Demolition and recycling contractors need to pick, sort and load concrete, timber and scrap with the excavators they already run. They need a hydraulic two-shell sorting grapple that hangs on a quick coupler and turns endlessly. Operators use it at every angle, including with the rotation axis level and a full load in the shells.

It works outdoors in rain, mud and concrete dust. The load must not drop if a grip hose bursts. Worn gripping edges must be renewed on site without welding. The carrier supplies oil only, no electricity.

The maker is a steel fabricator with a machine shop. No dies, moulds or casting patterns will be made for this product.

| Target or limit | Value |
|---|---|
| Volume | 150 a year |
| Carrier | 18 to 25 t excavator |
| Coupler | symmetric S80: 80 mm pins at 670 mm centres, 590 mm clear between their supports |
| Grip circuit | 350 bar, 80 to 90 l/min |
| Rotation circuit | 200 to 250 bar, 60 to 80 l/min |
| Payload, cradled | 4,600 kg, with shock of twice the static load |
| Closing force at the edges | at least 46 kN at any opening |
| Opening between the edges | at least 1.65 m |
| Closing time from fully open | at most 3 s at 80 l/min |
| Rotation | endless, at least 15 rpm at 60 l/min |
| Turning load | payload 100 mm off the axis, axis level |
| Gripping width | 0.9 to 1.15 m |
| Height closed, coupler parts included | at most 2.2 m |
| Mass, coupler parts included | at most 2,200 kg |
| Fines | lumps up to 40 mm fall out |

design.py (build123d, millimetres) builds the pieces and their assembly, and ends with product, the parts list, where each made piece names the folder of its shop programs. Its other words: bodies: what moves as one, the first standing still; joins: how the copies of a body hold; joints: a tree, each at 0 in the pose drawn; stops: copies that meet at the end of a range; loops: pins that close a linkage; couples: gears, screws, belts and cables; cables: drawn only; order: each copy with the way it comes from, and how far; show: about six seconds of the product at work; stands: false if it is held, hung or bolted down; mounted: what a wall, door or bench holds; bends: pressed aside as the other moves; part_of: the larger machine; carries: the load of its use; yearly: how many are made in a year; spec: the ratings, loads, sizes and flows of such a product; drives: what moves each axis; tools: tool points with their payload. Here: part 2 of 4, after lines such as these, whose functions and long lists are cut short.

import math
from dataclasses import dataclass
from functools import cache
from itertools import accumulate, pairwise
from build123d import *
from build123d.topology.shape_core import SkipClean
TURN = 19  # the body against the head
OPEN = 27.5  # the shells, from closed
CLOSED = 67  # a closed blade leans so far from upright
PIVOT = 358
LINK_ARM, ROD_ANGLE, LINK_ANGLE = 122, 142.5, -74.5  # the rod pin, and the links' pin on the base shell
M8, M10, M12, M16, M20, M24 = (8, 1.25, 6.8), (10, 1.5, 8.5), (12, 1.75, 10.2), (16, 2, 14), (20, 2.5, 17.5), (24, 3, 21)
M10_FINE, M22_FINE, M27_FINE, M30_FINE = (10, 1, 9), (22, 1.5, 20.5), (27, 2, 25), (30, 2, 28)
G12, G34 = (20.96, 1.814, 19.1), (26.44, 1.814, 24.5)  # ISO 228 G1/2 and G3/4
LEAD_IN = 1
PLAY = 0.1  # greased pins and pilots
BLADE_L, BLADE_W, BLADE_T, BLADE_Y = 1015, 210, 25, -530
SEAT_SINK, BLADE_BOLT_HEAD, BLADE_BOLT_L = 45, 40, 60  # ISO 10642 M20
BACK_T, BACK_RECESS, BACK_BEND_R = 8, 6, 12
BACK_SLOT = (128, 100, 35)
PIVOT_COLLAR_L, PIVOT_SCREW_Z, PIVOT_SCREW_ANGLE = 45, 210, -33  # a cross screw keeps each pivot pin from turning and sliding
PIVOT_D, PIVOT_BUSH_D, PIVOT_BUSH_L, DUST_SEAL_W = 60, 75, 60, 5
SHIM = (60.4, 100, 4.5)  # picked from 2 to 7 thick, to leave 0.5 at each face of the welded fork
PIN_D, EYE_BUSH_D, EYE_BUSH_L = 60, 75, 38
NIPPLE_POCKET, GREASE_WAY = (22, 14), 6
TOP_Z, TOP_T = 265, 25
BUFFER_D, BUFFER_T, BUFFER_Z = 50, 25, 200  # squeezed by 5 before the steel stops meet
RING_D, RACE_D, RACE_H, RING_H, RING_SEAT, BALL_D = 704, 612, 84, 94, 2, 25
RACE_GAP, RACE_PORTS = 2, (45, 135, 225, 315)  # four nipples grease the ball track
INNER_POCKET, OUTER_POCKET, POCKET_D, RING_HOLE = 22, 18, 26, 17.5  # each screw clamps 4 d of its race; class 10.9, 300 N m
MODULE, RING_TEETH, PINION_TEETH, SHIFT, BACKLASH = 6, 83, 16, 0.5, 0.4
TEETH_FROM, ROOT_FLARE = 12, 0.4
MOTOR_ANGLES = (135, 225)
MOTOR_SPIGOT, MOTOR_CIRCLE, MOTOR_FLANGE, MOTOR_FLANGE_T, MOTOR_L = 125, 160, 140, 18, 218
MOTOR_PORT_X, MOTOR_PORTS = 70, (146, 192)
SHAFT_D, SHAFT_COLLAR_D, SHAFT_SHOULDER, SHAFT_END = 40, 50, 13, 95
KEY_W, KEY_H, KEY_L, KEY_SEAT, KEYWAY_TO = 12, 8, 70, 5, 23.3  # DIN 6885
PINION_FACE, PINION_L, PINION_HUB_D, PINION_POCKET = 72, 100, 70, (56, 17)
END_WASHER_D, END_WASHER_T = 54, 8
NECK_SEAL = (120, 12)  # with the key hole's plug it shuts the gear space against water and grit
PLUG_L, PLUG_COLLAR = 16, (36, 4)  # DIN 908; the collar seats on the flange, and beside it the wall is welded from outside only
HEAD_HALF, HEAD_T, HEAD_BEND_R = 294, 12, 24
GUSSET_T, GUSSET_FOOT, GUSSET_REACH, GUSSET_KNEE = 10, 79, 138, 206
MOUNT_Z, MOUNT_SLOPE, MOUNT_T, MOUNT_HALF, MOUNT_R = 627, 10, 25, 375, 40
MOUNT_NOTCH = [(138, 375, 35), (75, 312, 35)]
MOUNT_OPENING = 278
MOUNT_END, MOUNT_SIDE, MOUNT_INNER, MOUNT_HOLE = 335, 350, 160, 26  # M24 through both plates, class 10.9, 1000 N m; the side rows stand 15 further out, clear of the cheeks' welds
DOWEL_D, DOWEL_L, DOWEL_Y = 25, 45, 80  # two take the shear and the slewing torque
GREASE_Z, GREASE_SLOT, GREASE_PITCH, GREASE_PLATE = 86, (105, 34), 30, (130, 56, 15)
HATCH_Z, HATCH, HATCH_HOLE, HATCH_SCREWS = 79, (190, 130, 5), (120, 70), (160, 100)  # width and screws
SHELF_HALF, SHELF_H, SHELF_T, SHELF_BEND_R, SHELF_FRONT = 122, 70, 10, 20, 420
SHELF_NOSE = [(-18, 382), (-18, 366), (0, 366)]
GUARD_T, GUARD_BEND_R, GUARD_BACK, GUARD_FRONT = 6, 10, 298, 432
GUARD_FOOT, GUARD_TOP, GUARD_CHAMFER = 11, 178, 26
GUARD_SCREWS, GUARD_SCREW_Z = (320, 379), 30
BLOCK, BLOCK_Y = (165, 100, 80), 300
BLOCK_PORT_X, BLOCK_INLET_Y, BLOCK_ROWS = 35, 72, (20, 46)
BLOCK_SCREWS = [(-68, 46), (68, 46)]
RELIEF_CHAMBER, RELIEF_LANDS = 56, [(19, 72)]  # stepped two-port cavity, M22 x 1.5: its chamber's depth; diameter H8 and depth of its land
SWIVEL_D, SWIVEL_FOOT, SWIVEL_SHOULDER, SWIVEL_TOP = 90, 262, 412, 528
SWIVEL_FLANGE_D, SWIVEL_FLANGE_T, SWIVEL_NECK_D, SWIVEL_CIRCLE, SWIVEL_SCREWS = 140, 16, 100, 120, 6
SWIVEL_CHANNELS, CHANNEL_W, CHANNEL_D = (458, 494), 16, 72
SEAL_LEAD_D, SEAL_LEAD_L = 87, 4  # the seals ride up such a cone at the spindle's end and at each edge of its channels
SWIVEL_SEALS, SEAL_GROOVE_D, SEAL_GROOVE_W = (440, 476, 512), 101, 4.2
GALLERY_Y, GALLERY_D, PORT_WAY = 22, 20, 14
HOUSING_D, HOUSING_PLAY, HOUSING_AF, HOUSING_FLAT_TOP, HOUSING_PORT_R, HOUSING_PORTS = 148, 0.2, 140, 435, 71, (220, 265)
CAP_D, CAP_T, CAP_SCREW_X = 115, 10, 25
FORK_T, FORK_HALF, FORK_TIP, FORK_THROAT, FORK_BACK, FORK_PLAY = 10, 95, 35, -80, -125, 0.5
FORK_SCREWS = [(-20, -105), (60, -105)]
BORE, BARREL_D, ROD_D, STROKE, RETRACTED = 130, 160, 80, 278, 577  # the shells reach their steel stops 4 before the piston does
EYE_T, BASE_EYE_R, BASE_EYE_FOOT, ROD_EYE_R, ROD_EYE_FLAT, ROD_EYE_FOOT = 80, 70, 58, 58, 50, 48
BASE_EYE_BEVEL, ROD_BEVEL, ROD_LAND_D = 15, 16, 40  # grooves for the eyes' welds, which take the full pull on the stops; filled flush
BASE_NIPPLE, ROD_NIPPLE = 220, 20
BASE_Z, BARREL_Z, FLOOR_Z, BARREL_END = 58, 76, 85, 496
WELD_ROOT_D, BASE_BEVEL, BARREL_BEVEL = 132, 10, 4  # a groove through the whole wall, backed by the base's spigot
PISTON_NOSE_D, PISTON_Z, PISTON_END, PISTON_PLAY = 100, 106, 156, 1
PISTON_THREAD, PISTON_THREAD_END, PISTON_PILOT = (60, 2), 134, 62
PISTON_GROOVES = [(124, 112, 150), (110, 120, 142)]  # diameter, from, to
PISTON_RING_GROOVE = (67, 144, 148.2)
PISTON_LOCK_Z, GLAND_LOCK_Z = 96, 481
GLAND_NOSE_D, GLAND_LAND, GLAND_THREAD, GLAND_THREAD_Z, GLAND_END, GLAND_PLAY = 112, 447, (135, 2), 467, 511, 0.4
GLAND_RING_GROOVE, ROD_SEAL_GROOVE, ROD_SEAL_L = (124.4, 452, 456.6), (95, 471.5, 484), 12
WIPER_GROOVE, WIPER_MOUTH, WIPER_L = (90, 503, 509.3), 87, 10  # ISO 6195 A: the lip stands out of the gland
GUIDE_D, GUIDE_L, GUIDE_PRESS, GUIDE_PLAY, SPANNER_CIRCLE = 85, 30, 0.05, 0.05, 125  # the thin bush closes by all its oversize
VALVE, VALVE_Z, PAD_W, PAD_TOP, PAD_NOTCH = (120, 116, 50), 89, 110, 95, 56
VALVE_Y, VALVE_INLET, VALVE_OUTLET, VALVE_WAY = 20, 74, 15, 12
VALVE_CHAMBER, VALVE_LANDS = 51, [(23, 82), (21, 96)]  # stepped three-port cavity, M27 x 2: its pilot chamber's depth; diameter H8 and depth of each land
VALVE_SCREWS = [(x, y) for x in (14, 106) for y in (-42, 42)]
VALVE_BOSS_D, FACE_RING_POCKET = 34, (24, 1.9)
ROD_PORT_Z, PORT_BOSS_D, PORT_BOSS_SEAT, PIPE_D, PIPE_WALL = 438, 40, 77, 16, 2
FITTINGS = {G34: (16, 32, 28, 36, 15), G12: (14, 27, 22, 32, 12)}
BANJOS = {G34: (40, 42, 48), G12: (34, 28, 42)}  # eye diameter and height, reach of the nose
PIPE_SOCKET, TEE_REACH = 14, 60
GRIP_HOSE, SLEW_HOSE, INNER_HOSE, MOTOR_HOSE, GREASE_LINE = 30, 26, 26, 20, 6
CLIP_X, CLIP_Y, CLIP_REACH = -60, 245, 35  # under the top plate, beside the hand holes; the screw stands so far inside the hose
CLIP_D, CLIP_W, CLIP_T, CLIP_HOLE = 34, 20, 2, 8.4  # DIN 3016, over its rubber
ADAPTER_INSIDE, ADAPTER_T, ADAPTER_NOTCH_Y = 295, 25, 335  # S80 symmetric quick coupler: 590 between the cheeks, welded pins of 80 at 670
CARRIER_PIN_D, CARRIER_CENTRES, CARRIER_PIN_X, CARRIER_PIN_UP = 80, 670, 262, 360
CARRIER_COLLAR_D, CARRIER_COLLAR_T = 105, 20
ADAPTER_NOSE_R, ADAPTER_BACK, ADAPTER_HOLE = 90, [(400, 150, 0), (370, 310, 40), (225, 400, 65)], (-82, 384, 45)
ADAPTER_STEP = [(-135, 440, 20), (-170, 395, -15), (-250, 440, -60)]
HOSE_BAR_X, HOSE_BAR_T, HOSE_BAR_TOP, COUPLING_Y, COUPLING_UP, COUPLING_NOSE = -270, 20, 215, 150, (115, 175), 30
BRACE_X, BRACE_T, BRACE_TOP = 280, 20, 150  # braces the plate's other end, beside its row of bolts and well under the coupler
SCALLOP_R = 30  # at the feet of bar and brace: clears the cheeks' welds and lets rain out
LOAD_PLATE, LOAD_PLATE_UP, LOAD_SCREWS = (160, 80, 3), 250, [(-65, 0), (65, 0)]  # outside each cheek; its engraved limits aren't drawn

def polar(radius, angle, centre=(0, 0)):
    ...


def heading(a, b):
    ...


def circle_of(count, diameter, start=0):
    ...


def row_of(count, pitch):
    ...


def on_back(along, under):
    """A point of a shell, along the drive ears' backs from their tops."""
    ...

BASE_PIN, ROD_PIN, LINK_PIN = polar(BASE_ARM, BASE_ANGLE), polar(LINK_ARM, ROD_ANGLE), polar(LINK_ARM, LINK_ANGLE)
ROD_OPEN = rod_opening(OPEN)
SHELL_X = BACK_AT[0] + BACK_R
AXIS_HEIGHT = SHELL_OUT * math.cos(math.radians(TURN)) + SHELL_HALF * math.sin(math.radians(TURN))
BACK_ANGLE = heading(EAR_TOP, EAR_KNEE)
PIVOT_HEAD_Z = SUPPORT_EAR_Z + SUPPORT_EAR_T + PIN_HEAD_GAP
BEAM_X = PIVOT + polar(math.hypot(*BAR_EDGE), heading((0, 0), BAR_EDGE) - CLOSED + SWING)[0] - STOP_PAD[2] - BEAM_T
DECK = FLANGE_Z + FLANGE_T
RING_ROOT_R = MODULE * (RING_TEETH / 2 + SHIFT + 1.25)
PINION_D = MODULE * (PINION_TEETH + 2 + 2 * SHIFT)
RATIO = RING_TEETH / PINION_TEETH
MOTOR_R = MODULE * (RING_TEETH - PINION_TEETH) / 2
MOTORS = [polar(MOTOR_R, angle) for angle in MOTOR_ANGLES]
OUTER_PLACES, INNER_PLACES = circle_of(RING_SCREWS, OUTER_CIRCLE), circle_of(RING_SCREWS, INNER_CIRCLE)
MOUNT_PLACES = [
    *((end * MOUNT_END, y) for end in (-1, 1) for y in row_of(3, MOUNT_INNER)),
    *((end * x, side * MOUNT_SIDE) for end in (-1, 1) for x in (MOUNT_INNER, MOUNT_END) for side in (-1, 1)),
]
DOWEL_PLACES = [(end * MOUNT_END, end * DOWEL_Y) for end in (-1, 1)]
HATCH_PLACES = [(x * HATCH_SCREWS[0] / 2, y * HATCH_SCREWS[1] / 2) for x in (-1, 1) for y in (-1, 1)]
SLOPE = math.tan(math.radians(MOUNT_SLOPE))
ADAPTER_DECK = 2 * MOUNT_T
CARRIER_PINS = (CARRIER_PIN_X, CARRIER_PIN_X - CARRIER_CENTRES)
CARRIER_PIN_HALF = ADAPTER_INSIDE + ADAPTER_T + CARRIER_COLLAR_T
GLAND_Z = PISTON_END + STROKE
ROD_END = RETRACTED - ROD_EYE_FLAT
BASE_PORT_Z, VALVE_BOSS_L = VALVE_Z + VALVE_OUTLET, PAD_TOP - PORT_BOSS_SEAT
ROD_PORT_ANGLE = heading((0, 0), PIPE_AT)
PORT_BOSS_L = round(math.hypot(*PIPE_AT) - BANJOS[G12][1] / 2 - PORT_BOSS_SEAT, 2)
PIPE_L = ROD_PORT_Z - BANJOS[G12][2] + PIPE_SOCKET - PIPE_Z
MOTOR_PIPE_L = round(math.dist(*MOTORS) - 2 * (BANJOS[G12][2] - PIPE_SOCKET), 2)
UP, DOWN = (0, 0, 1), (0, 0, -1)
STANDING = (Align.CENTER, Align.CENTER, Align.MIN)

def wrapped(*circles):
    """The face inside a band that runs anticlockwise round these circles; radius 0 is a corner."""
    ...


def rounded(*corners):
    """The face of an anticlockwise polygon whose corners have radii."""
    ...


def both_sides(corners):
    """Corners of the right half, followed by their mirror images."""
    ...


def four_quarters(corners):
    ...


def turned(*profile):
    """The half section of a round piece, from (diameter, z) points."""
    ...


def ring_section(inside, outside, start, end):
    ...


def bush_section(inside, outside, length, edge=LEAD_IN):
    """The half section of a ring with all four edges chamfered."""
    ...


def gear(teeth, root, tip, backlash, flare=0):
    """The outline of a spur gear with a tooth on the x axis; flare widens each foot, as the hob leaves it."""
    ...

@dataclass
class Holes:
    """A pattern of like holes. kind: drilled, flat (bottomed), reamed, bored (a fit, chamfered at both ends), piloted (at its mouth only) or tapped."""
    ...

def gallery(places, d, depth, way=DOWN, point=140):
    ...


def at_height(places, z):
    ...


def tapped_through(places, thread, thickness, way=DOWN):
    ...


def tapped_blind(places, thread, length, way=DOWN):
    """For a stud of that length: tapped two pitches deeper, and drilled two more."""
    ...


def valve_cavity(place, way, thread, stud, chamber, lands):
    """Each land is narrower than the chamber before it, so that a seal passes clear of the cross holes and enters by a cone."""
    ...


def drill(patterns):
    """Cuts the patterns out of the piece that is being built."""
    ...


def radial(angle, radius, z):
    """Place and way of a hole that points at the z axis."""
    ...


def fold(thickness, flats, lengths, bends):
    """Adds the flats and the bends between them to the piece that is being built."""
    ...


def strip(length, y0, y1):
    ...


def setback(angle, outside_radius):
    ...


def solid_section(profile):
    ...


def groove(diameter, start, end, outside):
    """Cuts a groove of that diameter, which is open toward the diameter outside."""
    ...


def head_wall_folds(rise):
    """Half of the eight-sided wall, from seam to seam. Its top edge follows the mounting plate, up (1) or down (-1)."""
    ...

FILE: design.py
LOW_WALL_HOLES = [tapped_through([(HEAD_HALF, HATCH_Z + y, HEAD_HALF + x) for x, y in HATCH_PLACES], M8, HEAD_T, (-1, 0, 0))]


def make_low_wall():
    with BuildPart() as wall:
        fold(*head_wall_folds(-1))
        drill(LOW_WALL_HOLES)
    return wall.part


def gusset_sketch():
    top = [MOUNT_Z - DECK + (HEAD_HALF + x - GUSSET_T / 2) * SLOPE / math.sqrt(2) for x in (0, GUSSET_REACH)]
    return rounded((0, 0), (GUSSET_FOOT, 0), (GUSSET_REACH, GUSSET_KNEE, 60), (GUSSET_REACH, top[1]), (0, top[0]))


def make_gusset():
    with BuildPart() as gusset:
        extrude(gusset_sketch(), GUSSET_T)
    return gusset.part


def mount_outline(notch):
    """The mounting face, with a notch for the hoses in each side."""
    return rounded(*four_quarters([(MOUNT_HALF, MOUNT_HALF, MOUNT_R), *notch]))


def mount_holes(z, way, dowel):
    """Drilled from the face that is milled flat after welding."""
    return [Holes("drilled", at_height(MOUNT_PLACES, z), MOUNT_HOLE, MOUNT_T, way), Holes("piloted", at_height(DOWEL_PLACES, z), dowel, MOUNT_T, way)]


MOUNTING_PLATE_HOLES = mount_holes(MOUNT_T, DOWN, DOWEL_D)


def mounting_plate_sketch():
    corner, stretch = setback(45, MOUNT_OPENING), 1 / math.cos(math.radians(MOUNT_SLOPE))
    with BuildSketch() as sketch:
        add(mount_outline(MOUNT_NOTCH))
        add(rounded(*four_quarters([(MOUNT_OPENING * stretch, corner, 20), (corner * stretch, MOUNT_OPENING, 20)])), mode=Mode.SUBTRACT)
    return sketch.sketch


def make_mounting_plate():
    with BuildPart() as plate:
        extrude(mounting_plate_sketch(), MOUNT_T)
        drill(MOUNTING_PLATE_HOLES)
    return plate.part


GREASE_PLACES = [(x, 0) for x in row_of(3, GREASE_PITCH)]
GREASE_PLATE_HOLES = [tapped_through(at_height(GREASE_PLACES, GREASE_PLATE[2]), M10_FINE, GREASE_PLATE[2])]


def grease_plate_sketch():
    return rounded(*four_quarters([(GREASE_PLATE[0] / 2, GREASE_PLATE[1] / 2, 10)]))


def make_grease_plate():
    with BuildPart() as plate:
        extrude(grease_plate_sketch(), GREASE_PLATE[2])
        drill(GREASE_PLATE_HOLES)
    return plate.part


def hatch_sketch():
    with BuildSketch() as sketch:
        RectangleRounded(*HATCH[:2], 12)
        with Locations(*HATCH_PLACES):
            Circle(9 / 2, mode=Mode.SUBTRACT)
    return sketch.sketch


def make_hatch():
    with BuildPart() as hatch:
        extrude(hatch_sketch(), HATCH[2])
    return hatch.part


def backward(corners, length):
    """The same leg of a U, for the flat that runs the other way."""
    return [(length - x, *rest) for x, *rest in reversed(corners)]


def valve_shelf_folds():
    corner = SHELF_BEND_R + SHELF_T
    lengths = [SHELF_H - corner, 2 * (SHELF_HALF - corner), SHELF_H - corner]
    leg = [(0, HEAD_HALF), (lengths[0], HEAD_HALF), (lengths[0], SHELF_FRONT), *SHELF_NOSE]
    return SHELF_T, [rounded(*leg), strip(lengths[1], HEAD_HALF, SHELF_FRONT), rounded(*backward(leg, lengths[0]))], lengths, [(90, SHELF_BEND_R, HEAD_HALF, SHELF_FRONT)] * 2


VALVE_SHELF_HOLES = [
    tapped_through([(SHELF_H, BLOCK_Y + y, SHELF_HALF + x) for x, y in BLOCK_SCREWS], M10, SHELF_T, (-1, 0, 0)),
    tapped_through([(GUARD_SCREW_Z, y, 0) for y in GUARD_SCREWS], M10, SHELF_T, UP),
    tapped_through([(GUARD_SCREW_Z, y, 2 * SHELF_HALF) for y in GUARD_SCREWS], M10, SHELF_T),
]


def make_valve_shelf():
    with BuildPart() as shelf:
        fold(*valve_shelf_folds())
        drill(VALVE_SHELF_HOLES)
    return shelf.part


def guard_folds():
    corner = GUARD_BEND_R + GUARD_T
    length = GUARD_FRONT - GUARD_BACK - corner
    outline = [(0, GUARD_FOOT, 6), (length - GUARD_CHAMFER, GUARD_FOOT, 6), (length, SHELF_H), (length, GUARD_TOP), (0, GUARD_TOP, 6)]
    screws = [(y - GUARD_BACK, GUARD_SCREW_Z) for y in GUARD_SCREWS]
    legs = []
    for corners, places in ((outline, screws), (backward(outline, length), backward(screws, length))):
        with BuildSketch() as leg:
            add(rounded(*corners))
            with Locations(*places):
                Circle(11 / 2, mode=Mode.SUBTRACT)
        legs.append(leg.sketch)
    front = 2 * (SHELF_HALF - GUARD_BEND_R)
    return GUARD_T, [legs[0], strip(front, SHELF_H, GUARD_TOP), legs[1]], [length, front, length], [(90, GUARD_BEND_R, SHELF_H, GUARD_TOP)] * 2


def make_guard():
    with BuildPart() as guard:
        fold(*guard_folds())
    return guard.part


def block_holes(thread, rows):
    """Two lines, each in at the top and out at the back at the height of its row."""
    stud, way = FITTINGS[thread][0], FITTINGS[thread][4]
    inlets = [(side * BLOCK_PORT_X, BLOCK_INLET_Y, BLOCK[2]) for side in (-1, 1)]
    outlets = [(side * BLOCK_PORT_X, 0, z) for side, z in zip((-1, 1), rows)]
    return [
        tapped_blind(inlets, thread, stud),
        gallery(inlets, way, BLOCK[2] - BLOCK_ROWS[0] + way / 2 + 1),
        Holes("drilled", at_height(BLOCK_SCREWS, BLOCK[2]), 11, BLOCK[2]),
        tapped_blind(outlets, thread, stud, (0, 1, 0)),
        gallery(outlets, way, BLOCK_INLET_Y + way / 2 + 1, (0, 1, 0)),
    ]


PORT_BLOCK_HOLES = block_holes(G34, BLOCK_ROWS[::-1])
RELIEF_PLACES = [((side * BLOCK[0] / 2, BLOCK_INLET_Y, z), (-side, 0, 0)) for side, z in zip((1, -1), BLOCK_ROWS)]
RELIEF_BLOCK_HOLES = [
    *block_holes(G12, [BLOCK_ROWS[1]] * 2),
    *(holes for place, way in RELIEF_PLACES for holes in (*valve_cavity(place, way, M22_FINE, 14, RELIEF_CHAMBER, RELIEF_LANDS), gallery([place], 10, BLOCK[0] / 2 + BLOCK_PORT_X, way))),
]


def make_port_block():
    with BuildPart() as block:
        Box(*BLOCK, align=(Align.CENTER, Align.MIN, Align.MIN))
        drill(PORT_BLOCK_HOLES)
    return block.part


def make_relief_block():
    with BuildPart() as block:
        Box(*BLOCK, align=(Align.CENTER, Align.MIN, Align.MIN))
        drill(RELIEF_BLOCK_HOLES)
    return block.part


# ---- Slewing drive
PINION_PROFILE = [(PINION_D, 0), (PINION_D, PINION_FACE), (PINION_HUB_D, PINION_FACE), (PINION_HUB_D, PINION_L - LEAD_IN), (PINION_HUB_D - 2 * LEAD_IN, PINION_L)]
PINION_BORE = [(PINION_POCKET[0], 0), PINION_POCKET, (SHAFT_D, PINION_POCKET[1]), (SHAFT_D, PINION_L - LEAD_IN), (SHAFT_D + 2 * LEAD_IN, PINION_L)]


def make_pinion():
    with BuildPart() as pinion:
        extrude(gear(PINION_TEETH, PINION_D / 2 - 2.25 * MODULE, PINION_D / 2, BACKLASH, ROOT_FLARE), PINION_FACE, dir=UP)
        revolve(solid_section(PINION_PROFILE[2:]), Axis.Z)
        revolve(solid_section(PINION_BORE), Axis.Z, mode=Mode.SUBTRACT)
        Box(KEYWAY_TO, KEY_W, PINION_L, align=(Align.MIN, Align.CENTER, Align.MIN), mode=Mode.SUBTRACT)
    return pinion.part


def end_washer_sketch():
    with BuildSketch() as sketch:
        Circle(END_WASHER_D / 2)
        Circle(13 / 2, mode=Mode.SUBTRACT)
    return sketch.sketch


def make_end_washer():
    with BuildPart() as washer:
        extrude(end_washer_sketch(), END_WASHER_T)
    return washer.part


def make_inner_race():
    with BuildPart() as race:
        revolve(ring_section(2 * RING_ROOT_R - 4.5 * MODULE, RACE_D, 0, RACE_H), Axis.Z)
        with Locations((0, 0, RING_H / 2)):
            Torus((RACE_D + RACE_GAP) / 2, BALL_D / 2)  # the row of balls
        extrude(gear(RING_TEETH, RING_ROOT_R - 2.25 * MODULE - 1, RING_ROOT_R, -BACKLASH), RACE_H, dir=UP, mode=Mode.SUBTRACT)
        Cylinder(RING_ROOT_R + 1, TEETH_FROM, align=STANDING, mode=Mode.SUBTRACT)
        with Locations(*at_height(INNER_PLACES, RACE_H)):
            CounterBoreHole(RING_HOLE / 2, POCKET_D / 2, INNER_POCKET)
    return race.part


RACE_NIPPLES = [radial(angle, RING_D / 2, RING_H / 2) for angle in RACE_PORTS]
RACE_THREAD_L = 9
OUTER_RACE_HOLES = [
    Holes("flat", at_height(OUTER_PLACES, RING_H - RACE_H), POCKET_D, OUTER_POCKET, UP),
    Holes("drilled", at_height(OUTER_PLACES, RING_H - RACE_H), RING_HOLE, RACE_H, UP),
    *(Holes("drilled", place, d, depth, way) for place, way in RACE_NIPPLES for d, depth in ((M10_FINE[0], RACE_THREAD_L), (GREASE_WAY, (RING_D - RACE_D - BALL_D) / 2 + 3))),
]


def make_outer_race():
    with BuildPart() as race:
        revolve(bush_section(RACE_D + 2 * RACE_GAP, RING_D, RACE_H).moved(Pos(0, 0, RING_H - RACE_H)), Axis.Z)
        revolve(ring_section(RACE_D + PLAY, RACE_D + 10, RING_H - RACE_H - 5, RING_H - RACE_H + 2), Axis.Z)  # its lower lip seal
        revolve(ring_section(RACE_D - 10, RACE_D + 10, RACE_H + PLAY / 2, RACE_H + 5), Axis.Z)  # its upper lip seal
        with Locations((0, 0, RING_H / 2)):
            Torus((RACE_D + RACE_GAP) / 2, (BALL_D + PLAY) / 2, mode=Mode.SUBTRACT)
        drill(OUTER_RACE_HOLES)
    return race.part


def make_motor():
    with BuildPart() as motor:
        with BuildSketch():
            RectangleRounded(MOTOR_FLANGE, MOTOR_FLANGE, 14, rotation=45)
            with PolarLocations(MOTOR_CIRCLE / 2, 4):
                Circle(13.5 / 2, mode=Mode.SUBTRACT)
        extrude(amount=MOTOR_FLANGE_T)
        spigot = MOTOR_SPIGOT - PLAY / 2
        revolve(solid_section([(spigot - 2, -10), (spigot, -9), (spigot, 0), (115, 0), (115, 65), (134, 72), (134, 112), (126, 112), (126, MOTOR_L - 14), (118, MOTOR_L - 8)]), Axis.Z)
        with Locations((-MOTOR_PORT_X, 0, sum(MOTOR_PORTS) / 2)):
            Box(30, 50, 84, align=(Align.MIN, Align.CENTER, Align.CENTER))
        with BuildSketch(Plane.XY.offset(MOTOR_L - 8)):
            with PolarLocations(44, 4, 45):
                RegularPolygon(9, 6, major_radius=False)
        extrude(amount=8)
        drill([Holes("flat", [(0, 0, -10)], SHAFT_COLLAR_D, 70, UP), Holes("flat", [(-MOTOR_PORT_X, 0, z) for z in MOTOR_PORTS], G12[0], 20, (1, 0, 0))])
    return motor.part


KEY_Z = -(SHAFT_SHOULDER + SHAFT_END) / 2


def key_sketch():
    with BuildSketch(Plane((SHAFT_D / 2 - KEY_SEAT, 0, KEY_Z), UP, (1, 0, 0))) as sketch:
        SlotOverall(KEY_L, KEY_W)
    return sketch.sketch


def make_motor_shaft():
    with BuildPart() as shaft:
        seat, collar = SHAFT_D - 0.02, SHAFT_COLLAR_D - PLAY / 2
        revolve(solid_section([(seat - 2, -SHAFT_END), (seat, 1 - SHAFT_END), (seat, -SHAFT_SHOULDER), (collar, -SHAFT_SHOULDER), (collar, 60 - PLAY)]), Axis.Z)
        extrude(key_sketch(), KEY_H, mode=Mode.SUBTRACT)
        drill([Holes("flat", [(0, 0, -SHAFT_END)], M12[0], 28, UP)])
    return shaft.part


def make_key():
    with BuildPart() as key:
        extrude(key_sketch(), KEY_H)
    return key.part


# ---- Swivel
SWIVEL_FLANGE_Z = TOP_Z + TOP_T
SPINDLE_PROFILE = [
    (SWIVEL_D - PLAY - 2, SWIVEL_FOOT), (SWIVEL_D - PLAY, SWIVEL_FOOT + 1), (SWIVEL_D - PLAY, SWIVEL_FLANGE_Z), (SWIVEL_FLANGE_D, SWIVEL_FLANGE_Z),
    (SWIVEL_FLANGE_D, SWIVEL_FLANGE_Z + SWIVEL_FLANGE_T), (SWIVEL_NECK_D, SWIVEL_FLANGE_Z + SWIVEL_FLANGE_T), (SWIVEL_NECK_D, SWIVEL_SHOULDER - 3), (SWIVEL_NECK_D - 2, SWIVEL_SHOULDER),
    (SWIVEL_D - PLAY, SWIVEL_SHOULDER), (SWIVEL_D - PLAY, SWIVEL_TOP - SEAL_LEAD_L), (SEAL_LEAD_D, SWIVEL_TOP),
]
SPINDLE_GROOVES = [(CHANNEL_D, z - CHANNEL_W / 2, z + CHANNEL_W / 2) for z in SWIVEL_CHANNELS]
SPINDLE_LEADS = [[(SWIVEL_D - PLAY, start - SEAL_LEAD_L), (SEAL_LEAD_D, start), (SEAL_LEAD_D, end), (SWIVEL_D - PLAY, end + SEAL_LEAD_L)] for _, start, end in SPINDLE_GROOVES]
GALLERIES = [(0, side * GALLERY_Y, SWIVEL_FOOT) for side in (1, -1)]
CAP_PLACES = [(-CAP_SCREW_X, 0), (CAP_SCREW_X, 0)]
SPINDLE_HOLES = [
    tapped_blind(GALLERIES, G34, FITTINGS[G34][0], UP),
    *(gallery([foot], GALLERY_D, z + PORT_WAY / 2 - SWIVEL_FOOT, UP, 118) for foot, z in zip(GALLERIES, SWIVEL_CHANNELS)),
    *(Holes("drilled", [(0, side * CHANNEL_D / 2, z)], PORT_WAY, CHANNEL_D / 2 - GALLERY_Y, (0, -side, 0)) for side, z in zip((1, -1), SWIVEL_CHANNELS)),
    Holes("drilled", at_height(circle_of(SWIVEL_SCREWS, SWIVEL_CIRCLE), SWIVEL_FLANGE_Z), 11, SWIVEL_FLANGE_T, UP),
    tapped_blind(at_height(CAP_PLACES, SWIVEL_TOP), M10, 15),
]


def make_swivel_spindle():
    with BuildPart() as spindle:
        revolve(solid_section(SPINDLE_PROFILE), Axis.Z)
        for channel, leads in zip(SPINDLE_GROOVES, SPINDLE_LEADS):
            revolve(turned(*leads), Axis.Z, mode=Mode.SUBTRACT)
            groove(*channel, SWIVEL_D)
        drill(SPINDLE_HOLES)
    return spindle.part


HOUSING_Z, HOUSING_L = SWIVEL_SHOULDER + HOUSING_PLAY, SWIVEL_TOP - SWIVEL_SHOULDER - 2 * HOUSING_PLAY
HOUSING_GROOVES = [(SEAL_GROOVE_D, z - HOUSING_Z - SEAL_GROOVE_W / 2, z - HOUSING_Z + SEAL_GROOVE_W / 2) for z in SWIVEL_SEALS]


def housing_port(angle, z):
    (rim, way), (floor, _) = radial(angle, HOUSING_D / 2, z), radial(angle, HOUSING_PORT_R, z)
    return [Holes("flat", rim, 40, HOUSING_D / 2 - HOUSING_PORT_R, way), Holes("drilled", floor, PORT_WAY, HOUSING_PORT_R - SWIVEL_D / 2 + 3, way), tapped_blind(floor, G34, FITTINGS[G34][0] - 2, way)]


HOUSING_HOLES = [holes for angle, z in zip(HOUSING_PORTS, SWIVEL_CHANNELS) for holes in housing_port(angle, z - HOUSING_Z)]


def make_swivel_housing():
    with BuildPart() as housing:
        revolve(bush_section(SWIVEL_D, HOUSING_D, HOUSING_L), Axis.Z)
        for seal in HOUSING_GROOVES:
            groove(*seal, SWIVEL_D)
        with GridLocations(HOUSING_AF + 20, 0, 2, 1):
            Box(20, HOUSING_D, HOUSING_FLAT_TOP - HOUSING_Z, align=STANDING, mode=Mode.SUBTRACT)
        drill(HOUSING_HOLES)
    return housing.part


def swivel_cap_sketch():
    with BuildSketch() as sketch:
        Circle(CAP_D / 2)
        with Locations(*CAP_PLACES):
            Circle(11 / 2, mode=Mode.SUBTRACT)
    return sketch.sketch


def make_swivel_cap():
    with BuildPart() as cap:
        extrude(swivel_cap_sketch(), CAP_T)
    return cap.part


def swivel_fork_sketch():
    gap = HOUSING_AF / 2 + FORK_PLAY
    with BuildSketch() as sketch:
        add(rounded((-45, FORK_BACK, 10), (FORK_HALF, FORK_BACK, 20), (FORK_HALF, FORK_TIP, 8), (gap, FORK_TIP, 4), (gap, FORK_THROAT, 60), (-gap, FORK_THROAT, 60), (-gap, FORK_TIP, 4), (-FORK_HALF, FORK_TIP, 8), (-FORK_HALF, -65, 20)))
        with Locations(*FORK_SCREWS):
            Circle(11 / 2, mode=Mode.SUBTRACT)
    return sketch.sketch


def make_swivel_fork():
    with BuildPart() as fork:
        extrude(swivel_fork_sketch(), FORK_T)
    return fork.part


# ---- Cylinder
def eye_holes(radius, angle):
    """The seat of two bushes, and a nipple that greases between them."""
    place, way = radial(angle, radius, EYE_T / 2)
    return [Holes("bored", [(0, 0, EYE_T)], EYE_BUSH_D, EYE_T), tapped_blind(place, M10_FINE, 6, way), Holes("drilled", place, GREASE_WAY, radius - EYE_BUSH_D / 2 + 2, way)]


BASE_EYE_HOLES, ROD_EYE_HOLES = eye_holes(BASE_EYE_R, BASE_NIPPLE), eye_holes(ROD_EYE_R, ROD_NIPPLE)


def base_eye_sketch():
    return wrapped((0, 0, BASE_EYE_R), (BASE_Z, -BASE_EYE_FOOT), (BASE_Z, BASE_EYE_FOOT))


def make_base_eye():
    with BuildPart() as eye:
        extrude(base_eye_sketch(), EYE_T)
        chamfer(eye.faces().sort_by(Axis.X)[-1].edges().filter_by(Axis.Y), BASE_EYE_BEVEL)
        drill(BASE_EYE_HOLES)
    return eye.part


def rod_eye_sketch():
    return wrapped((0, 0, ROD_EYE_R), (-ROD_EYE_FLAT, ROD_EYE_FOOT), (-ROD_EYE_FLAT, -ROD_EYE_FOOT))


def make_rod_eye():
    with BuildPart() as eye:
        extrude(rod_eye_sketch(), EYE_T)
        drill(ROD_EYE_HOLES)
    return eye.part


CYLINDER_BASE_PROFILE = [
    (BARREL_D - 4, BASE_Z), (BARREL_D, BASE_Z + 2), (BARREL_D, BARREL_Z - BASE_BEVEL), (WELD_ROOT_D, BARREL_Z),
    (BORE - 2 * PLAY, BARREL_Z), (BORE - 2 * PLAY, FLOOR_Z - LEAD_IN), (BORE - 2 * PLAY - 2 * LEAD_IN, FLOOR_Z),
]


def make_cylinder_base():
    with BuildPart() as base:
        revolve(solid_section(CYLINDER_BASE_PROFILE), Axis.Z)
    return base.part


BARREL_PROFILE = [(WELD_ROOT_D, BARREL_Z), (BARREL_D, BARREL_Z + BARREL_BEVEL), (BARREL_D, BARREL_END - 1), (BARREL_D - 2, BARREL_END)]
BARREL_BORE = [(BORE, BARREL_Z), (BORE, GLAND_THREAD_Z - 6), (GLAND_THREAD[0] - 2, GLAND_THREAD_Z - 2), (GLAND_THREAD[0], GLAND_THREAD_Z - 2), (GLAND_THREAD[0], BARREL_END)]
BARREL_WALL = (BARREL_D - BORE) / 2
BASE_PORT, ROD_PORT, GLAND_LOCK = radial(0, BARREL_D / 2, BASE_PORT_Z), radial(ROD_PORT_ANGLE, BARREL_D / 2, ROD_PORT_Z), radial(90, BARREL_D / 2, GLAND_LOCK_Z)
BARREL_HOLES = [
    Holes("flat", BASE_PORT[0], VALVE_BOSS_D + 1, BARREL_D / 2 - PORT_BOSS_SEAT, BASE_PORT[1]),
    Holes("drilled", BASE_PORT[0], PORT_WAY, BARREL_WALL + 2, BASE_PORT[1]),
    Holes("flat", ROD_PORT[0], PORT_BOSS_D + 1, BARREL_D / 2 - PORT_BOSS_SEAT, ROD_PORT[1]),
    Holes("drilled", ROD_PORT[0], PORT_WAY, BARREL_WALL + 2, ROD_PORT[1]),
    tapped_through(GLAND_LOCK[0], M8, BARREL_WALL, GLAND_LOCK[1]),
]


def make_barrel():
    with BuildPart() as barrel:
        revolve(turned(*BARREL_PROFILE, *reversed(BARREL_BORE)), Axis.Z)
        drill(BARREL_HOLES)
    return barrel.part

ROD_PROFILE = [
    (PISTON_THREAD[0] - 4, FLOOR_Z + 2), (PISTON_THREAD[0], FLOOR_Z + 4), (PISTON_THREAD[0], PISTON_THREAD_END + 4), (PISTON_PILOT - PLAY, PISTON_THREAD_END + 7),
    (PISTON_PILOT - PLAY, PISTON_END), (ROD_D - 3, PISTON_END), (ROD_D - PLAY / 2, PISTON_END + 5), (ROD_D - PLAY / 2, ROD_END - ROD_BEVEL), (ROD_LAND_D, ROD_END),
]
ROD_RELIEF = (PISTON_THREAD[0] - 3, PISTON_THREAD_END - 1, PISTON_THREAD_END + 4)


def make_rod():
    with BuildPart() as rod:
        revolve(solid_section(ROD_PROFILE), Axis.Z)
        groove(*ROD_RELIEF, PISTON_THREAD[0])
    return rod.part


PISTON_D = BORE - PISTON_PLAY
PISTON_PROFILE = [(PISTON_NOSE_D - 2, FLOOR_Z), (PISTON_NOSE_D, FLOOR_Z + 1), (PISTON_NOSE_D, PISTON_Z), (PISTON_D - 2, PISTON_Z), (PISTON_D, PISTON_Z + 1), (PISTON_D, PISTON_END - 1), (PISTON_D - 2, PISTON_END)]
PISTON_BORE = [(PISTON_THREAD[0], FLOOR_Z), (PISTON_THREAD[0], PISTON_THREAD_END), (PISTON_PILOT, PISTON_THREAD_END), (PISTON_PILOT, PISTON_END - 1), (PISTON_PILOT + 2, PISTON_END)]
PISTON_LOCK = radial(90, PISTON_NOSE_D / 2, PISTON_LOCK_Z)
PISTON_HOLES = [tapped_through(PISTON_LOCK[0], M8, (PISTON_NOSE_D - PISTON_THREAD[0]) / 2 + 2, PISTON_LOCK[1]), Holes("drilled", at_height(circle_of(2, 80), FLOOR_Z), 10, 12, UP)]


def make_piston():
    with BuildPart() as piston:
        revolve(turned(*PISTON_PROFILE, *reversed(PISTON_BORE)), Axis.Z)
        for seat in PISTON_GROOVES:
            groove(*seat, BORE)
        groove(*PISTON_RING_GROOVE, PISTON_PILOT)
        drill(PISTON_HOLES)
    return piston.part


GLAND_PROFILE = [
    (GLAND_NOSE_D - 2, GLAND_Z), (GLAND_NOSE_D, GLAND_Z + 1), (GLAND_NOSE_D, GLAND_LAND), (BORE - PLAY - 2, GLAND_LAND), (BORE - PLAY, GLAND_LAND + 1), (BORE - PLAY, GLAND_THREAD_Z + 2),
    (GLAND_THREAD[0], GLAND_THREAD_Z + 4.5), (GLAND_THREAD[0], BARREL_END), (BARREL_D, BARREL_END), (BARREL_D, GLAND_END - 2), (BARREL_D - 4, GLAND_END),
]
GLAND_BORE = [
    (GUIDE_D + 2, GLAND_Z), (GUIDE_D, GLAND_Z + 1), (GUIDE_D, GLAND_Z + GUIDE_L), (ROD_D + GLAND_PLAY, GLAND_Z + GUIDE_L),
    (ROD_D + GLAND_PLAY, WIPER_GROOVE[1]), (WIPER_MOUTH, WIPER_GROOVE[1]), (WIPER_MOUTH, GLAND_END),
]
GLAND_RELIEF = (GLAND_THREAD[0] - 3, BARREL_END - 5, BARREL_END)
GLAND_HOLES = [Holes("drilled", at_height(circle_of(4, SPANNER_CIRCLE, 45), GLAND_END), 10, 9)]


def make_gland():
    with BuildPart() as gland:
        revolve(turned(*GLAND_PROFILE, *reversed(GLAND_BORE)), Axis.Z)
        groove(*GLAND_RING_GROOVE, BORE)
        groove(*GLAND_RELIEF, GLAND_THREAD[0])
        for seat in (ROD_SEAL_GROOVE, WIPER_GROOVE):
            groove(*seat, ROD_D)
        drill(GLAND_HOLES)
    return gland.part


# Pad and valve block: x along the barrel, z away from it, z = 0 where they meet
PAD_T = PAD_TOP - math.sqrt(BARREL_D**2 - PAD_W**2) / 2
VALVE_PAD_HOLES = [tapped_blind(at_height(VALVE_SCREWS, 0), M10, 15)]
VALVE_BOSS_PROFILE = [(VALVE_BOSS_D - 2, 0), (VALVE_BOSS_D, 1), (VALVE_BOSS_D, VALVE_BOSS_L)]


# The oil rises through a small boss with a weld of its own. The pad stands clear round it, stays dry and only takes the screws
def make_valve_boss():
    with BuildPart() as boss:
        revolve(solid_section(VALVE_BOSS_PROFILE), Axis.Z)
        Hole(PORT_WAY / 2)
    return boss.part


def make_valve_pad():
    with BuildPart() as pad:
        Box(VALVE[0], PAD_W, PAD_T, align=(Align.MIN, Align.CENTER, Align.MAX))
        with BuildSketch(Plane.YZ):
            with Locations((0, -PAD_TOP)):
                Circle(BARREL_D / 2)
        extrude(amount=VALVE[0], mode=Mode.SUBTRACT)
        with BuildSketch():
            SlotCenterToCenter(2 * VALVE_OUTLET, PAD_NOTCH)
        extrude(amount=-PAD_T, mode=Mode.SUBTRACT)
        drill(VALVE_PAD_HOLES)
    return pad.part


# Each line enters at its own cartridge and goes on to the other's pilot
CARTRIDGES = [((VALVE[0], VALVE_Y, VALVE[2] / 2), (-1, 0, 0)), ((0, -VALVE_Y, VALVE[2] / 2), (1, 0, 0))]
VALVE_INLETS = [((VALVE[0] - VALVE_INLET, VALVE[1] / 2, VALVE[2] / 2), (0, -1, 0)), ((VALVE_INLET, -VALVE[1] / 2, VALVE[2] / 2), (0, 1, 0))]
PIPE_PORT = (VALVE[0], -VALVE_Y, VALVE[2] / 2)
OUTLET_WAY = Vector(0, VALVE_Y, VALVE[2] / 2)
VALVE_BLOCK_HOLES = [
    *(holes for place, way in VALVE_INLETS for holes in (tapped_blind([place], G34, FITTINGS[G34][0], way), gallery([place], PORT_WAY, VALVE[1] / 2 - VALVE_Y, way), gallery([place], 8, VALVE[1] / 2 + VALVE_Y, way))),
    *(holes for place, way in CARTRIDGES for holes in (*valve_cavity(place, way, M27_FINE, 16, VALVE_CHAMBER, VALVE_LANDS), gallery([place], PORT_WAY, VALVE[0] - VALVE_OUTLET + 7, way))),
    tapped_blind([PIPE_PORT], G12, FITTINGS[G12][0], (-1, 0, 0)),
    Holes("flat", [(VALVE_OUTLET, 0, 0)], *FACE_RING_POCKET, UP),
    Holes("drilled", at_height(VALVE_SCREWS, 0), 11, VALVE[2], UP),
    gallery([(VALVE_OUTLET, -VALVE_Y / 8, -VALVE[2] / 16)], VALVE_WAY, OUTLET_WAY.length * 9 / 8, tuple(OUTLET_WAY.normalized()), 118),
]


def make_valve_block():
    with BuildPart() as block:
        Box(*VALVE, align=(Align.MIN, Align.CENTER, Align.MIN))
        drill(VALVE_BLOCK_HOLES)
    return block.part


PORT_BOSS_PROFILE = [(PORT_BOSS_D - 2, 0), (PORT_BOSS_D, 1), (PORT_BOSS_D, PORT_BOSS_L - 1), (PORT_BOSS_D - 2, PORT_BOSS_L)]
PORT_BOSS_HOLES = [tapped_blind([(0, 0, PORT_BOSS_L)], G12, FITTINGS[G12][0]), Holes("drilled", [(0, 0, PORT_BOSS_L)], PORT_WAY, PORT_BOSS_L)]


def make_port_boss():
    with BuildPart() as boss:
        revolve(solid_section(PORT_BOSS_PROFILE), Axis.Z)
        drill(PORT_BOSS_HOLES)
    return boss.part


def make_pipe():
    with BuildPart() as pipe:
        revolve(ring_section(PIPE_D - 2 * PIPE_WALL, PIPE_D, 0, PIPE_L), Axis.Z)
    return pipe.part


def make_motor_pipe():
    with BuildPart() as pipe:
        revolve(ring_section(PIPE_D - 2 * PIPE_WALL, PIPE_D, 0, MOTOR_PIPE_L), Axis.Z)
    return pipe.part


# ---- Adapter
ADAPTER_PLATE_HOLES = mount_holes(0, UP, DOWEL_D + PLAY)


def adapter_plate_sketch():
    mouth = MOUNT_NOTCH[0]
    return mount_outline([mouth, (mouth[0] - MOUNT_HALF + ADAPTER_NOTCH_Y, ADAPTER_NOTCH_Y, mouth[2])])


def make_adapter_plate():
    with BuildPart() as plate:
        extrude(adapter_plate_sketch(), MOUNT_T)
        drill(ADAPTER_PLATE_HOLES)
    return plate.part


ADAPTER_CHEEK_HOLES = [
    Holes("bored", [(x, CARRIER_PIN_UP, ADAPTER_T) for x in CARRIER_PINS], CARRIER_PIN_D, ADAPTER_T),
    tapped_through([(x, LOAD_PLATE_UP + y, ADAPTER_T) for x, y in LOAD_SCREWS], M8, ADAPTER_T),
]


def adapter_cheek_sketch():
    with BuildSketch() as sketch:
        add(wrapped((10 - MOUNT_HALF, ADAPTER_DECK), (MOUNT_HALF - 10, ADAPTER_DECK), *ADAPTER_BACK, *ADAPTER_STEP, (CARRIER_PINS[1], CARRIER_PIN_UP, ADAPTER_NOSE_R)))
        with Locations(ADAPTER_HOLE[:2]):
            Circle(ADAPTER_HOLE[2] / 2, mode=Mode.SUBTRACT)
    return sketch.sketch


def make_adapter_cheek():
    with BuildPart() as cheek:
        extrude(adapter_cheek_sketch(), ADAPTER_T)
        drill(ADAPTER_CHEEK_HOLES)
    return cheek.part


CARRIER_PIN_PROFILE = [(CARRIER_PIN_D - 6, -CARRIER_PIN_HALF), (CARRIER_PIN_D - 2 * PLAY, 3 - CARRIER_PIN_HALF), (CARRIER_PIN_D - 2 * PLAY, CARRIER_PIN_HALF - 3), (CARRIER_PIN_D - 6, CARRIER_PIN_HALF)]


def make_carrier_pin():
    with BuildPart() as pin:
        revolve(solid_section(CARRIER_PIN_PROFILE), Axis.Z)
    return pin.part


def make_carrier_collar():
    with BuildPart() as collar:
        revolve(bush_section(CARRIER_PIN_D, CARRIER_COLLAR_D, CARRIER_COLLAR_T), Axis.Z)
    return collar.part


COUPLING_PLACES = [(side * COUPLING_Y, up) for side in (1, -1) for up in COUPLING_UP]
HOSE_BAR_HOLES = [tapped_through(at_height(COUPLING_PLACES, HOSE_BAR_T), M27_FINE, HOSE_BAR_T)]


def cross_plate_sketch(top):
    """A plate that stands on the adapter's plate, between its cheeks."""
    with BuildSketch() as sketch:
        add(rounded(*both_sides([(ADAPTER_INSIDE, ADAPTER_DECK), (ADAPTER_INSIDE, top)])))
        with Locations((-ADAPTER_INSIDE, ADAPTER_DECK), (ADAPTER_INSIDE, ADAPTER_DECK)):
            Circle(SCALLOP_R, mode=Mode.SUBTRACT)
    return sketch.sketch


def make_hose_bar():
    with BuildPart() as bar:
        extrude(cross_plate_sketch(HOSE_BAR_TOP), HOSE_BAR_T)
        drill(HOSE_BAR_HOLES)
    return bar.part


def make_adapter_brace():
    with BuildPart() as brace:
        extrude(cross_plate_sketch(BRACE_TOP), BRACE_T)
    return brace.part


def load_plate_sketch():
    with BuildSketch() as sketch:
        RectangleRounded(*LOAD_PLATE[:2], 8)
        with Locations(*LOAD_SCREWS):
            Circle(9 / 2, mode=Mode.SUBTRACT)
    return sketch.sketch


def make_load_plate():
    with BuildPart() as plate:
        extrude(load_plate_sketch(), LOAD_PLATE[2])
    return plate.part


def hexagon(across_flats, start, end, mode=Mode.ADD):
    """Adds a hexagon between two heights to the piece that is being built."""
    extrude(Plane.XY.offset(start) * rounded(*circle_of(6, across_flats / math.cos(math.radians(30)))), end - start, dir=UP, mode=mode)


def shank(d, length):
    return solid_section([(d - 1.2, -length), (d, 0.6 - length), (d, 0)])


@cache
def socket_screw(d, length):
    head, key = {10: (16, 8), 12: (18, 10), 16: (24, 14), 24: (36, 19)}[d]
    with BuildPart() as screw:
        revolve(shank(d, length), Axis.Z)
        revolve(solid_section([(head, 0), (head, 0.9 * d), (0.88 * head, d)]), Axis.Z)
        hexagon(key, 0.45 * d, d, Mode.SUBTRACT)
    return screw.part


@cache
def hex_screw(d, length):
    across, head = {8: (13, 5.3), 10: (16, 6.4), 12: (18, 7.5), 16: (24, 10)}[d]
    with BuildPart() as screw:
        hexagon(across, 0, head)
        revolve(solid_section([(across, 0), (1.16 * across, 0.15 * head), (1.16 * across, 0.85 * head), (across, head)]), Axis.Z, mode=Mode.INTERSECT)
        revolve(shank(d, length), Axis.Z)
    return screw.part


@cache
def set_screw(d, length):
    with BuildPart() as screw:
        revolve(shank(d, length), Axis.Z)
        hexagon(d / 2, -4.7, 0, Mode.SUBTRACT)
    return screw.part


WASHERS = {8: (8.7, 16.6, 2.5), 10: (10.5, 20, 2), 12: (13, 19.5, 2.5), 16: (17, 30.7, 3.4), 24: (25.3, 39, 3.4)}  # M10: ISO 7089; the others are wedge-lock pairs, DIN 25201
ADAPTER_BOLT_L, ADAPTER_NUT_H = 90, 21.5


@cache
def washer(d):
    with BuildPart() as ring:
        revolve(ring_section(*WASHERS[d][:2], 0, WASHERS[d][2]), Axis.Z)
    return ring.part


@cache
def o_ring(bore, cord):
    with BuildPart() as ring:
        Torus((bore + cord) / 2, cord / 2)
    return ring.part


def make_blade_bolt():
    with BuildPart() as bolt:
        revolve(solid_section([(M20[0] - 2, -BLADE_BOLT_L), (M20[0], 1 - BLADE_BOLT_L), (M20[0], (M20[0] - BLADE_BOLT_HEAD) / 2), (BLADE_BOLT_HEAD, 0)]), Axis.Z)
        hexagon(12, -6, 0, Mode.SUBTRACT)
    return bolt.part


def make_blade_nut():
    with BuildPart() as nut:
        hexagon(30, 0, 20)
        revolve(turned((M20[0], 0), (30, 0), (34.8, 1.9), (34.8, 14), (26, 20), (M20[0], 20)), Axis.Z, mode=Mode.INTERSECT)
    return nut.part


def make_adapter_nut():
    with BuildPart() as nut:
        hexagon(36, 0, ADAPTER_NUT_H)
        revolve(turned((M24[0], 0), (36, 0), (41.7, 2.25), (41.7, ADAPTER_NUT_H - 2.25), (36, ADAPTER_NUT_H), (M24[0], ADAPTER_NUT_H)), Axis.Z, mode=Mode.INTERSECT)
    return nut.part


def make_dowel():
    with BuildPart() as dowel:
        revolve(solid_section([(DOWEL_D - 2, 0), (DOWEL_D + 0.02, 4), (DOWEL_D + 0.02, DOWEL_L - 4), (DOWEL_D - 2, DOWEL_L)]), Axis.Z)
    return dowel.part


def make_key_hole_plug():
    with BuildPart() as plug:
        revolve(shank(M30_FINE[0], PLUG_L), Axis.Z)
        Cylinder(PLUG_COLLAR[0] / 2, PLUG_COLLAR[1], align=STANDING)
        hexagon(17, PLUG_COLLAR[1] - 9, PLUG_COLLAR[1], Mode.SUBTRACT)
    return plug.part


def make_thrust_shim():
    with BuildPart() as shim:
        revolve(ring_section(*SHIM[:2], 0, SHIM[2]), Axis.Z)
    return shim.part


def make_neck_seal():
    outside, width = NECK_SEAL
    with BuildPart() as seal:
        revolve(turned((SWIVEL_NECK_D + 2, 0), (outside, 0), (outside, width), (outside - 5, width), (outside - 5, 3), (SWIVEL_NECK_D + 6, 3), (SWIVEL_NECK_D + 4, width - 2), (SWIVEL_NECK_D - 1, width - 3)), Axis.Z)
    return seal.part


def make_dust_seal():
    with BuildPart() as seal:
        revolve(turned((PIVOT_D - 1, 0), (PIVOT_D + 5, 1.5), (PIVOT_BUSH_D - 4, 1.5), (PIVOT_BUSH_D - 4, 0), (PIVOT_BUSH_D, 0), (PIVOT_BUSH_D, DUST_SEAL_W), (PIVOT_D + 3, DUST_SEAL_W), (PIVOT_D - 1, 1.5)), Axis.Z)
    return seal.part


def make_piston_seal():
    (guide, start, end), (root, lip_start, lip_end) = PISTON_GROOVES
    with BuildPart() as seal:
        revolve(turned((guide, start), (BORE, start), (BORE, lip_start + 6), (BORE + 2.4, lip_start + 9), (BORE + 2.4, lip_end - 9), (BORE, lip_end - 6), (BORE, end), (guide, end), (guide, lip_end), (root, lip_end), (root, lip_start), (guide, lip_start)), Axis.Z)
    return seal.part


def make_rod_seal():
    outside, *walls = ROD_SEAL_GROOVE
    start, end = ((sum(walls) + side * ROD_SEAL_L) / 2 for side in (-1, 1))
    with BuildPart() as seal:
        revolve(turned((ROD_D - 2, start + 1), (ROD_D + 3, start), (ROD_D + 7, start + 6), (outside - 4, start), (outside + 1, start + 1), (outside, end), (ROD_D + 0.2, end)), Axis.Z)
    return seal.part


def make_wiper():
    outside, start, end = WIPER_GROOVE
    with BuildPart() as wiper:
        revolve(turned((ROD_D + 1, start), (outside, start), (outside, end), (WIPER_MOUTH - 1, end), (ROD_D + 1, start + WIPER_L), (ROD_D - 1, start + WIPER_L), (ROD_D + 1, end - 1)), Axis.Z)
    return wiper.part


def make_swivel_seal():
    with BuildPart() as seal:
        revolve(bush_section(SWIVEL_D - 1, SEAL_GROOVE_D + 1, SEAL_GROOVE_W, 1.2), Axis.Z)
    return seal.part


def make_gland_seal():
    root, start, end = GLAND_RING_GROOVE
    with BuildPart() as seal:
        revolve(bush_section(root - 0.4, BORE + 0.8, end - start), Axis.Z)
    return seal.part


def make_guide_bush():
    with BuildPart() as bush:
        revolve(bush_section(ROD_D + GUIDE_PLAY + GUIDE_PRESS, GUIDE_D + GUIDE_PRESS, GUIDE_L, 0.5), Axis.Z)
    return bush.part


def make_damping_block():
    with BuildPart() as block:
        revolve(solid_section([(BUFFER_D, 0), (BUFFER_D, BUFFER_T - 3), (BUFFER_D - 6, BUFFER_T)]), Axis.Z)
        revolve(shank(M10[0], 16), Axis.Z)
    return block.part


def make_grease_nipple():
    with BuildPart() as nipple:
        revolve(shank(M10_FINE[0], 5.5), Axis.Z)
        hexagon(11, 0, 4)
        revolve(solid_section([(7, 4), (4.5, 7), (6.5, 9.5), (6.5, 10.5), (4, 12.5)]), Axis.Z)
    return nipple.part


def make_grease_union():
    with BuildPart() as union:
        revolve(shank(M10_FINE[0], 7), Axis.Z)
        hexagon(13, 0, 16)
        Hole(2)
    return union.part


def make_grease_elbow():
    with BuildPart() as elbow:
        revolve(shank(M10_FINE[0], 7), Axis.Z)
        Box(13, 13, 17, align=STANDING)
        with Locations(Plane((0, 0, 10), z_dir=(1, 0, 0))):
            Cylinder(6, 18, align=STANDING)
        drill([Holes("flat", [(0, 0, -7)], 4, 18, UP), Holes("flat", [(18, 0, 10)], 4, 18, (-1, 0, 0))])
    return elbow.part


@cache
def union(thread):
    stud, across, nose, reach, bore = FITTINGS[thread]
    with BuildPart() as fitting:
        revolve(shank(thread[0], stud), Axis.Z)
        Cylinder(nose / 2, reach, align=STANDING)
        hexagon(across, 0, 10)
        hexagon(across, reach - 16, reach)
        with Locations((0, 0, reach)):
            CounterBoreHole(bore / 2, PIPE_D / 2, PIPE_SOCKET)
    return fitting.part


@cache
def banjo(thread):
    (stud, across, nose, _, bore), (eye, height, reach) = FITTINGS[thread], BANJOS[thread]
    mouth = [(reach, 0, height / 2)]
    with BuildPart() as fitting:
        revolve(shank(thread[0], stud), Axis.Z)
        Cylinder(eye / 2, height, align=STANDING)
        hexagon(across, height, height + 10)
        with Locations(Plane((0, 0, height / 2), z_dir=(1, 0, 0))):
            Cylinder(nose / 2, reach, align=STANDING)
        drill([Holes("flat", [(0, 0, -stud)], bore, stud + height - 4, UP), Holes("flat", mouth, bore - 1, reach, (-1, 0, 0)), Holes("flat", mouth, PIPE_D, PIPE_SOCKET, (-1, 0, 0))])
    return fitting.part


def make_banjo_tee():
    """A banjo whose hollow bolt ends in a hose's union."""
    _, across, nose, _, bore = FITTINGS[G12]
    with BuildPart() as fitting:
        add(banjo(G12))
        with Locations((0, 0, BANJOS[G12][1])):
            Cylinder(nose / 2, TEE_REACH - BANJOS[G12][1], align=STANDING)
        hexagon(across, TEE_REACH - 16, TEE_REACH)
        Hole(bore / 2)
    return fitting.part


def make_hose_clip():
    with BuildPart() as clip:
        with BuildSketch(Plane.XZ):
            add(rounded((-CLIP_W / 2, 0), (CLIP_REACH, 0), (CLIP_REACH, CLIP_T), (-CLIP_W / 2, CLIP_T)))
            with Locations((CLIP_REACH, CLIP_D / 2)):
                Circle(CLIP_D / 2)
                Circle(INNER_HOSE / 2, mode=Mode.SUBTRACT)
        extrude(amount=CLIP_W / 2, both=True)
        drill([Holes("drilled", [(0, 0, CLIP_T)], CLIP_HOLE, CLIP_T)])
    return clip.part


def make_coupling():
    with BuildPart() as coupling:
        revolve(solid_section([(24, -HOSE_BAR_T - COUPLING_NOSE), (24, -HOSE_BAR_T), (M27_FINE[0], -HOSE_BAR_T), (M27_FINE[0], 0), (38, 0), (38, 45), (30, 48), (30, 72), (27, 75)]), Axis.Z)
        hexagon(41, 0, 18)
        Hole(7.5)
    return coupling.part


def cartridge(thread, length, necks, lands):
    """The half section of a screw-in valve: thread, then for each port a neck (diameter, depth) and a land that carries its seal and back-up rings."""
    profile, depth = [(10, 27), (10, 20), (18, 20), (18, 0), (thread[0], 0), (thread[0], -length)], length
    for (neck, start), (land, end) in zip(necks, lands):
        profile += [(neck, -depth), (neck, -start), (land - PLAY / 2, -start), (land - PLAY / 2, -end)]
        depth = end
    return solid_section(profile)


def make_counterbalance_cartridge():
    (middle, step), (nose, floor) = VALVE_LANDS
    with BuildPart() as valve:
        revolve(cartridge(M27_FINE, 16, [(middle - 2, VALVE_CHAMBER + 1), (nose - 4, step + 1)], [(middle, VALVE_INLET - 8), (nose, floor - 1)]), Axis.Z)
        hexagon(32, 0, 12)
        drill([Holes("flat", [(0, 0, 1 - floor)], 12, floor - VALVE_INLET + 5, UP), Holes("flat", [(nose / 2, 0, -VALVE_INLET)], 10, nose, (-1, 0, 0))])
    return valve.part


def make_relief_cartridge():
    (nose, floor), = RELIEF_LANDS
    with BuildPart() as valve:
        revolve(cartridge(M22_FINE, 14, [(nose - 6, RELIEF_CHAMBER + 1)], [(nose, floor - 1)]), Axis.Z)
        hexagon(27, 0, 12)
    return valve.part


# ---- Where the pieces stand
def facing(origin, z_dir, x_dir=None):
    return Plane(origin=origin, x_dir=x_dir, z_dir=z_dir).location


def against(place, way):
    """For a fitting or screw that goes into a hole at place."""
    return facing(place, -Vector(way))


def pair(z, thickness):
    """Two like plates, each z from the middle."""
    return [Pos(0, 0, z), Pos(0, 0, -z - thickness)]


def outward(z):
    """Two frames, each z from the middle and pointing away from it."""
    return [Pos(0, 0, z), Rot(180, 0, 0) * Pos(0, 0, z)]


HEAD = facing((0, 0, AXIS_HEIGHT), (1, 0, 0), UP)
BODY = HEAD * Rot(0, 0, TURN)
SIDE = BODY * Rot(90, 0, 0)
MOUNT = HEAD * Pos(0, 0, MOUNT_Z) * Rot(0, MOUNT_SLOPE, 0)
ADAPTER = MOUNT * Rot(90, 0, 0)
HOSE_BAR = MOUNT * facing((HOSE_BAR_X, 0, 0), (1, 0, 0), (0, 1, 0))
FLANKS = [HEAD * Rot(0, 0, turn) * Pos(0, 0, DECK) for turn in (0, 180)]
BLOCKS = [flank * Pos(0, BLOCK_Y, SHELF_H) for flank in FLANKS]
MOTOR_SEATS = [HEAD * Rot(0, 0, angle) * Pos(MOTOR_R, 0, DECK) for angle in MOTOR_ANGLES]
MOTOR_CASES = [HEAD * Pos(x, y, DECK) * Rot(0, 0, 180) for x, y in MOTORS]  # their ports face the head's free half
SHAFTS = [seat * Rot(0, 0, (TURN - angle) * RATIO) for seat, angle in zip(MOTOR_SEATS, MOTOR_ANGLES)]
PINION_Z = -SHAFT_SHOULDER - PINION_L
PINION_SCREW_SEATS = [shaft * against((0, 0, PINION_Z + PINION_POCKET[1] - END_WASHER_T), UP) for shaft in SHAFTS]
GREASE = HEAD * facing((HEAD_T - HEAD_HALF, 0, DECK + GREASE_Z), (1, 0, 0), (0, 1, 0))
HATCH_SEAT = HEAD * facing((HEAD_HALF, 0, DECK + HATCH_Z), (1, 0, 0), (0, 1, 0))
HATCH_SCREW_SEATS = [HATCH_SEAT * Pos(x, y, HATCH[2]) for x, y in HATCH_PLACES]
ENDS = [BODY * Rot(0, 0, turn) * facing((BEAM_X, 0, 0), (1, 0, 0), (0, 1, 0)) for turn in (180, 0)]
BASE_SHELL = SIDE * Rot(0, 180, 0) * Pos(PIVOT, 0) * Rot(0, 0, OPEN - CLOSED)
ROD_SHELL = SIDE * Pos(PIVOT, 0) * Rot(0, 0, ROD_OPEN - CLOSED)
SHELLS = [BASE_SHELL, ROD_SHELL]
BLADES = [shell * facing((SHELL_X, BLADE_Y, 0), (1, 0, 0), DOWN) for shell in SHELLS]
BACK = facing((*on_back(0, BACK_RECESS), 0), (*polar(1, BACK_ANGLE - 90), 0), (*polar(1, BACK_ANGLE), 0))
BACK_SLOT_AT = on_back(BACK_SLOT[0], 0)
LONG_PINS = [  # their cross screws face the back plate's slots, or the shell's inside
    BASE_SHELL * Pos(*BASE_PIN) * Rot(0, 0, heading(BASE_PIN, BACK_SLOT_AT)),
    BASE_SHELL * Pos(*LINK_PIN) * Rot(0, 0, LINK_ANGLE + 45),
    ROD_SHELL * Pos(*ROD_PIN) * Rot(0, 0, heading(ROD_PIN, BACK_SLOT_AT)),
]
PIVOT_PINS = [shell * Rot(0, 0, PIVOT_SCREW_ANGLE) * side * Rot(180, 0, 0) for shell in SHELLS for side in outward(PIVOT_HEAD_Z)]
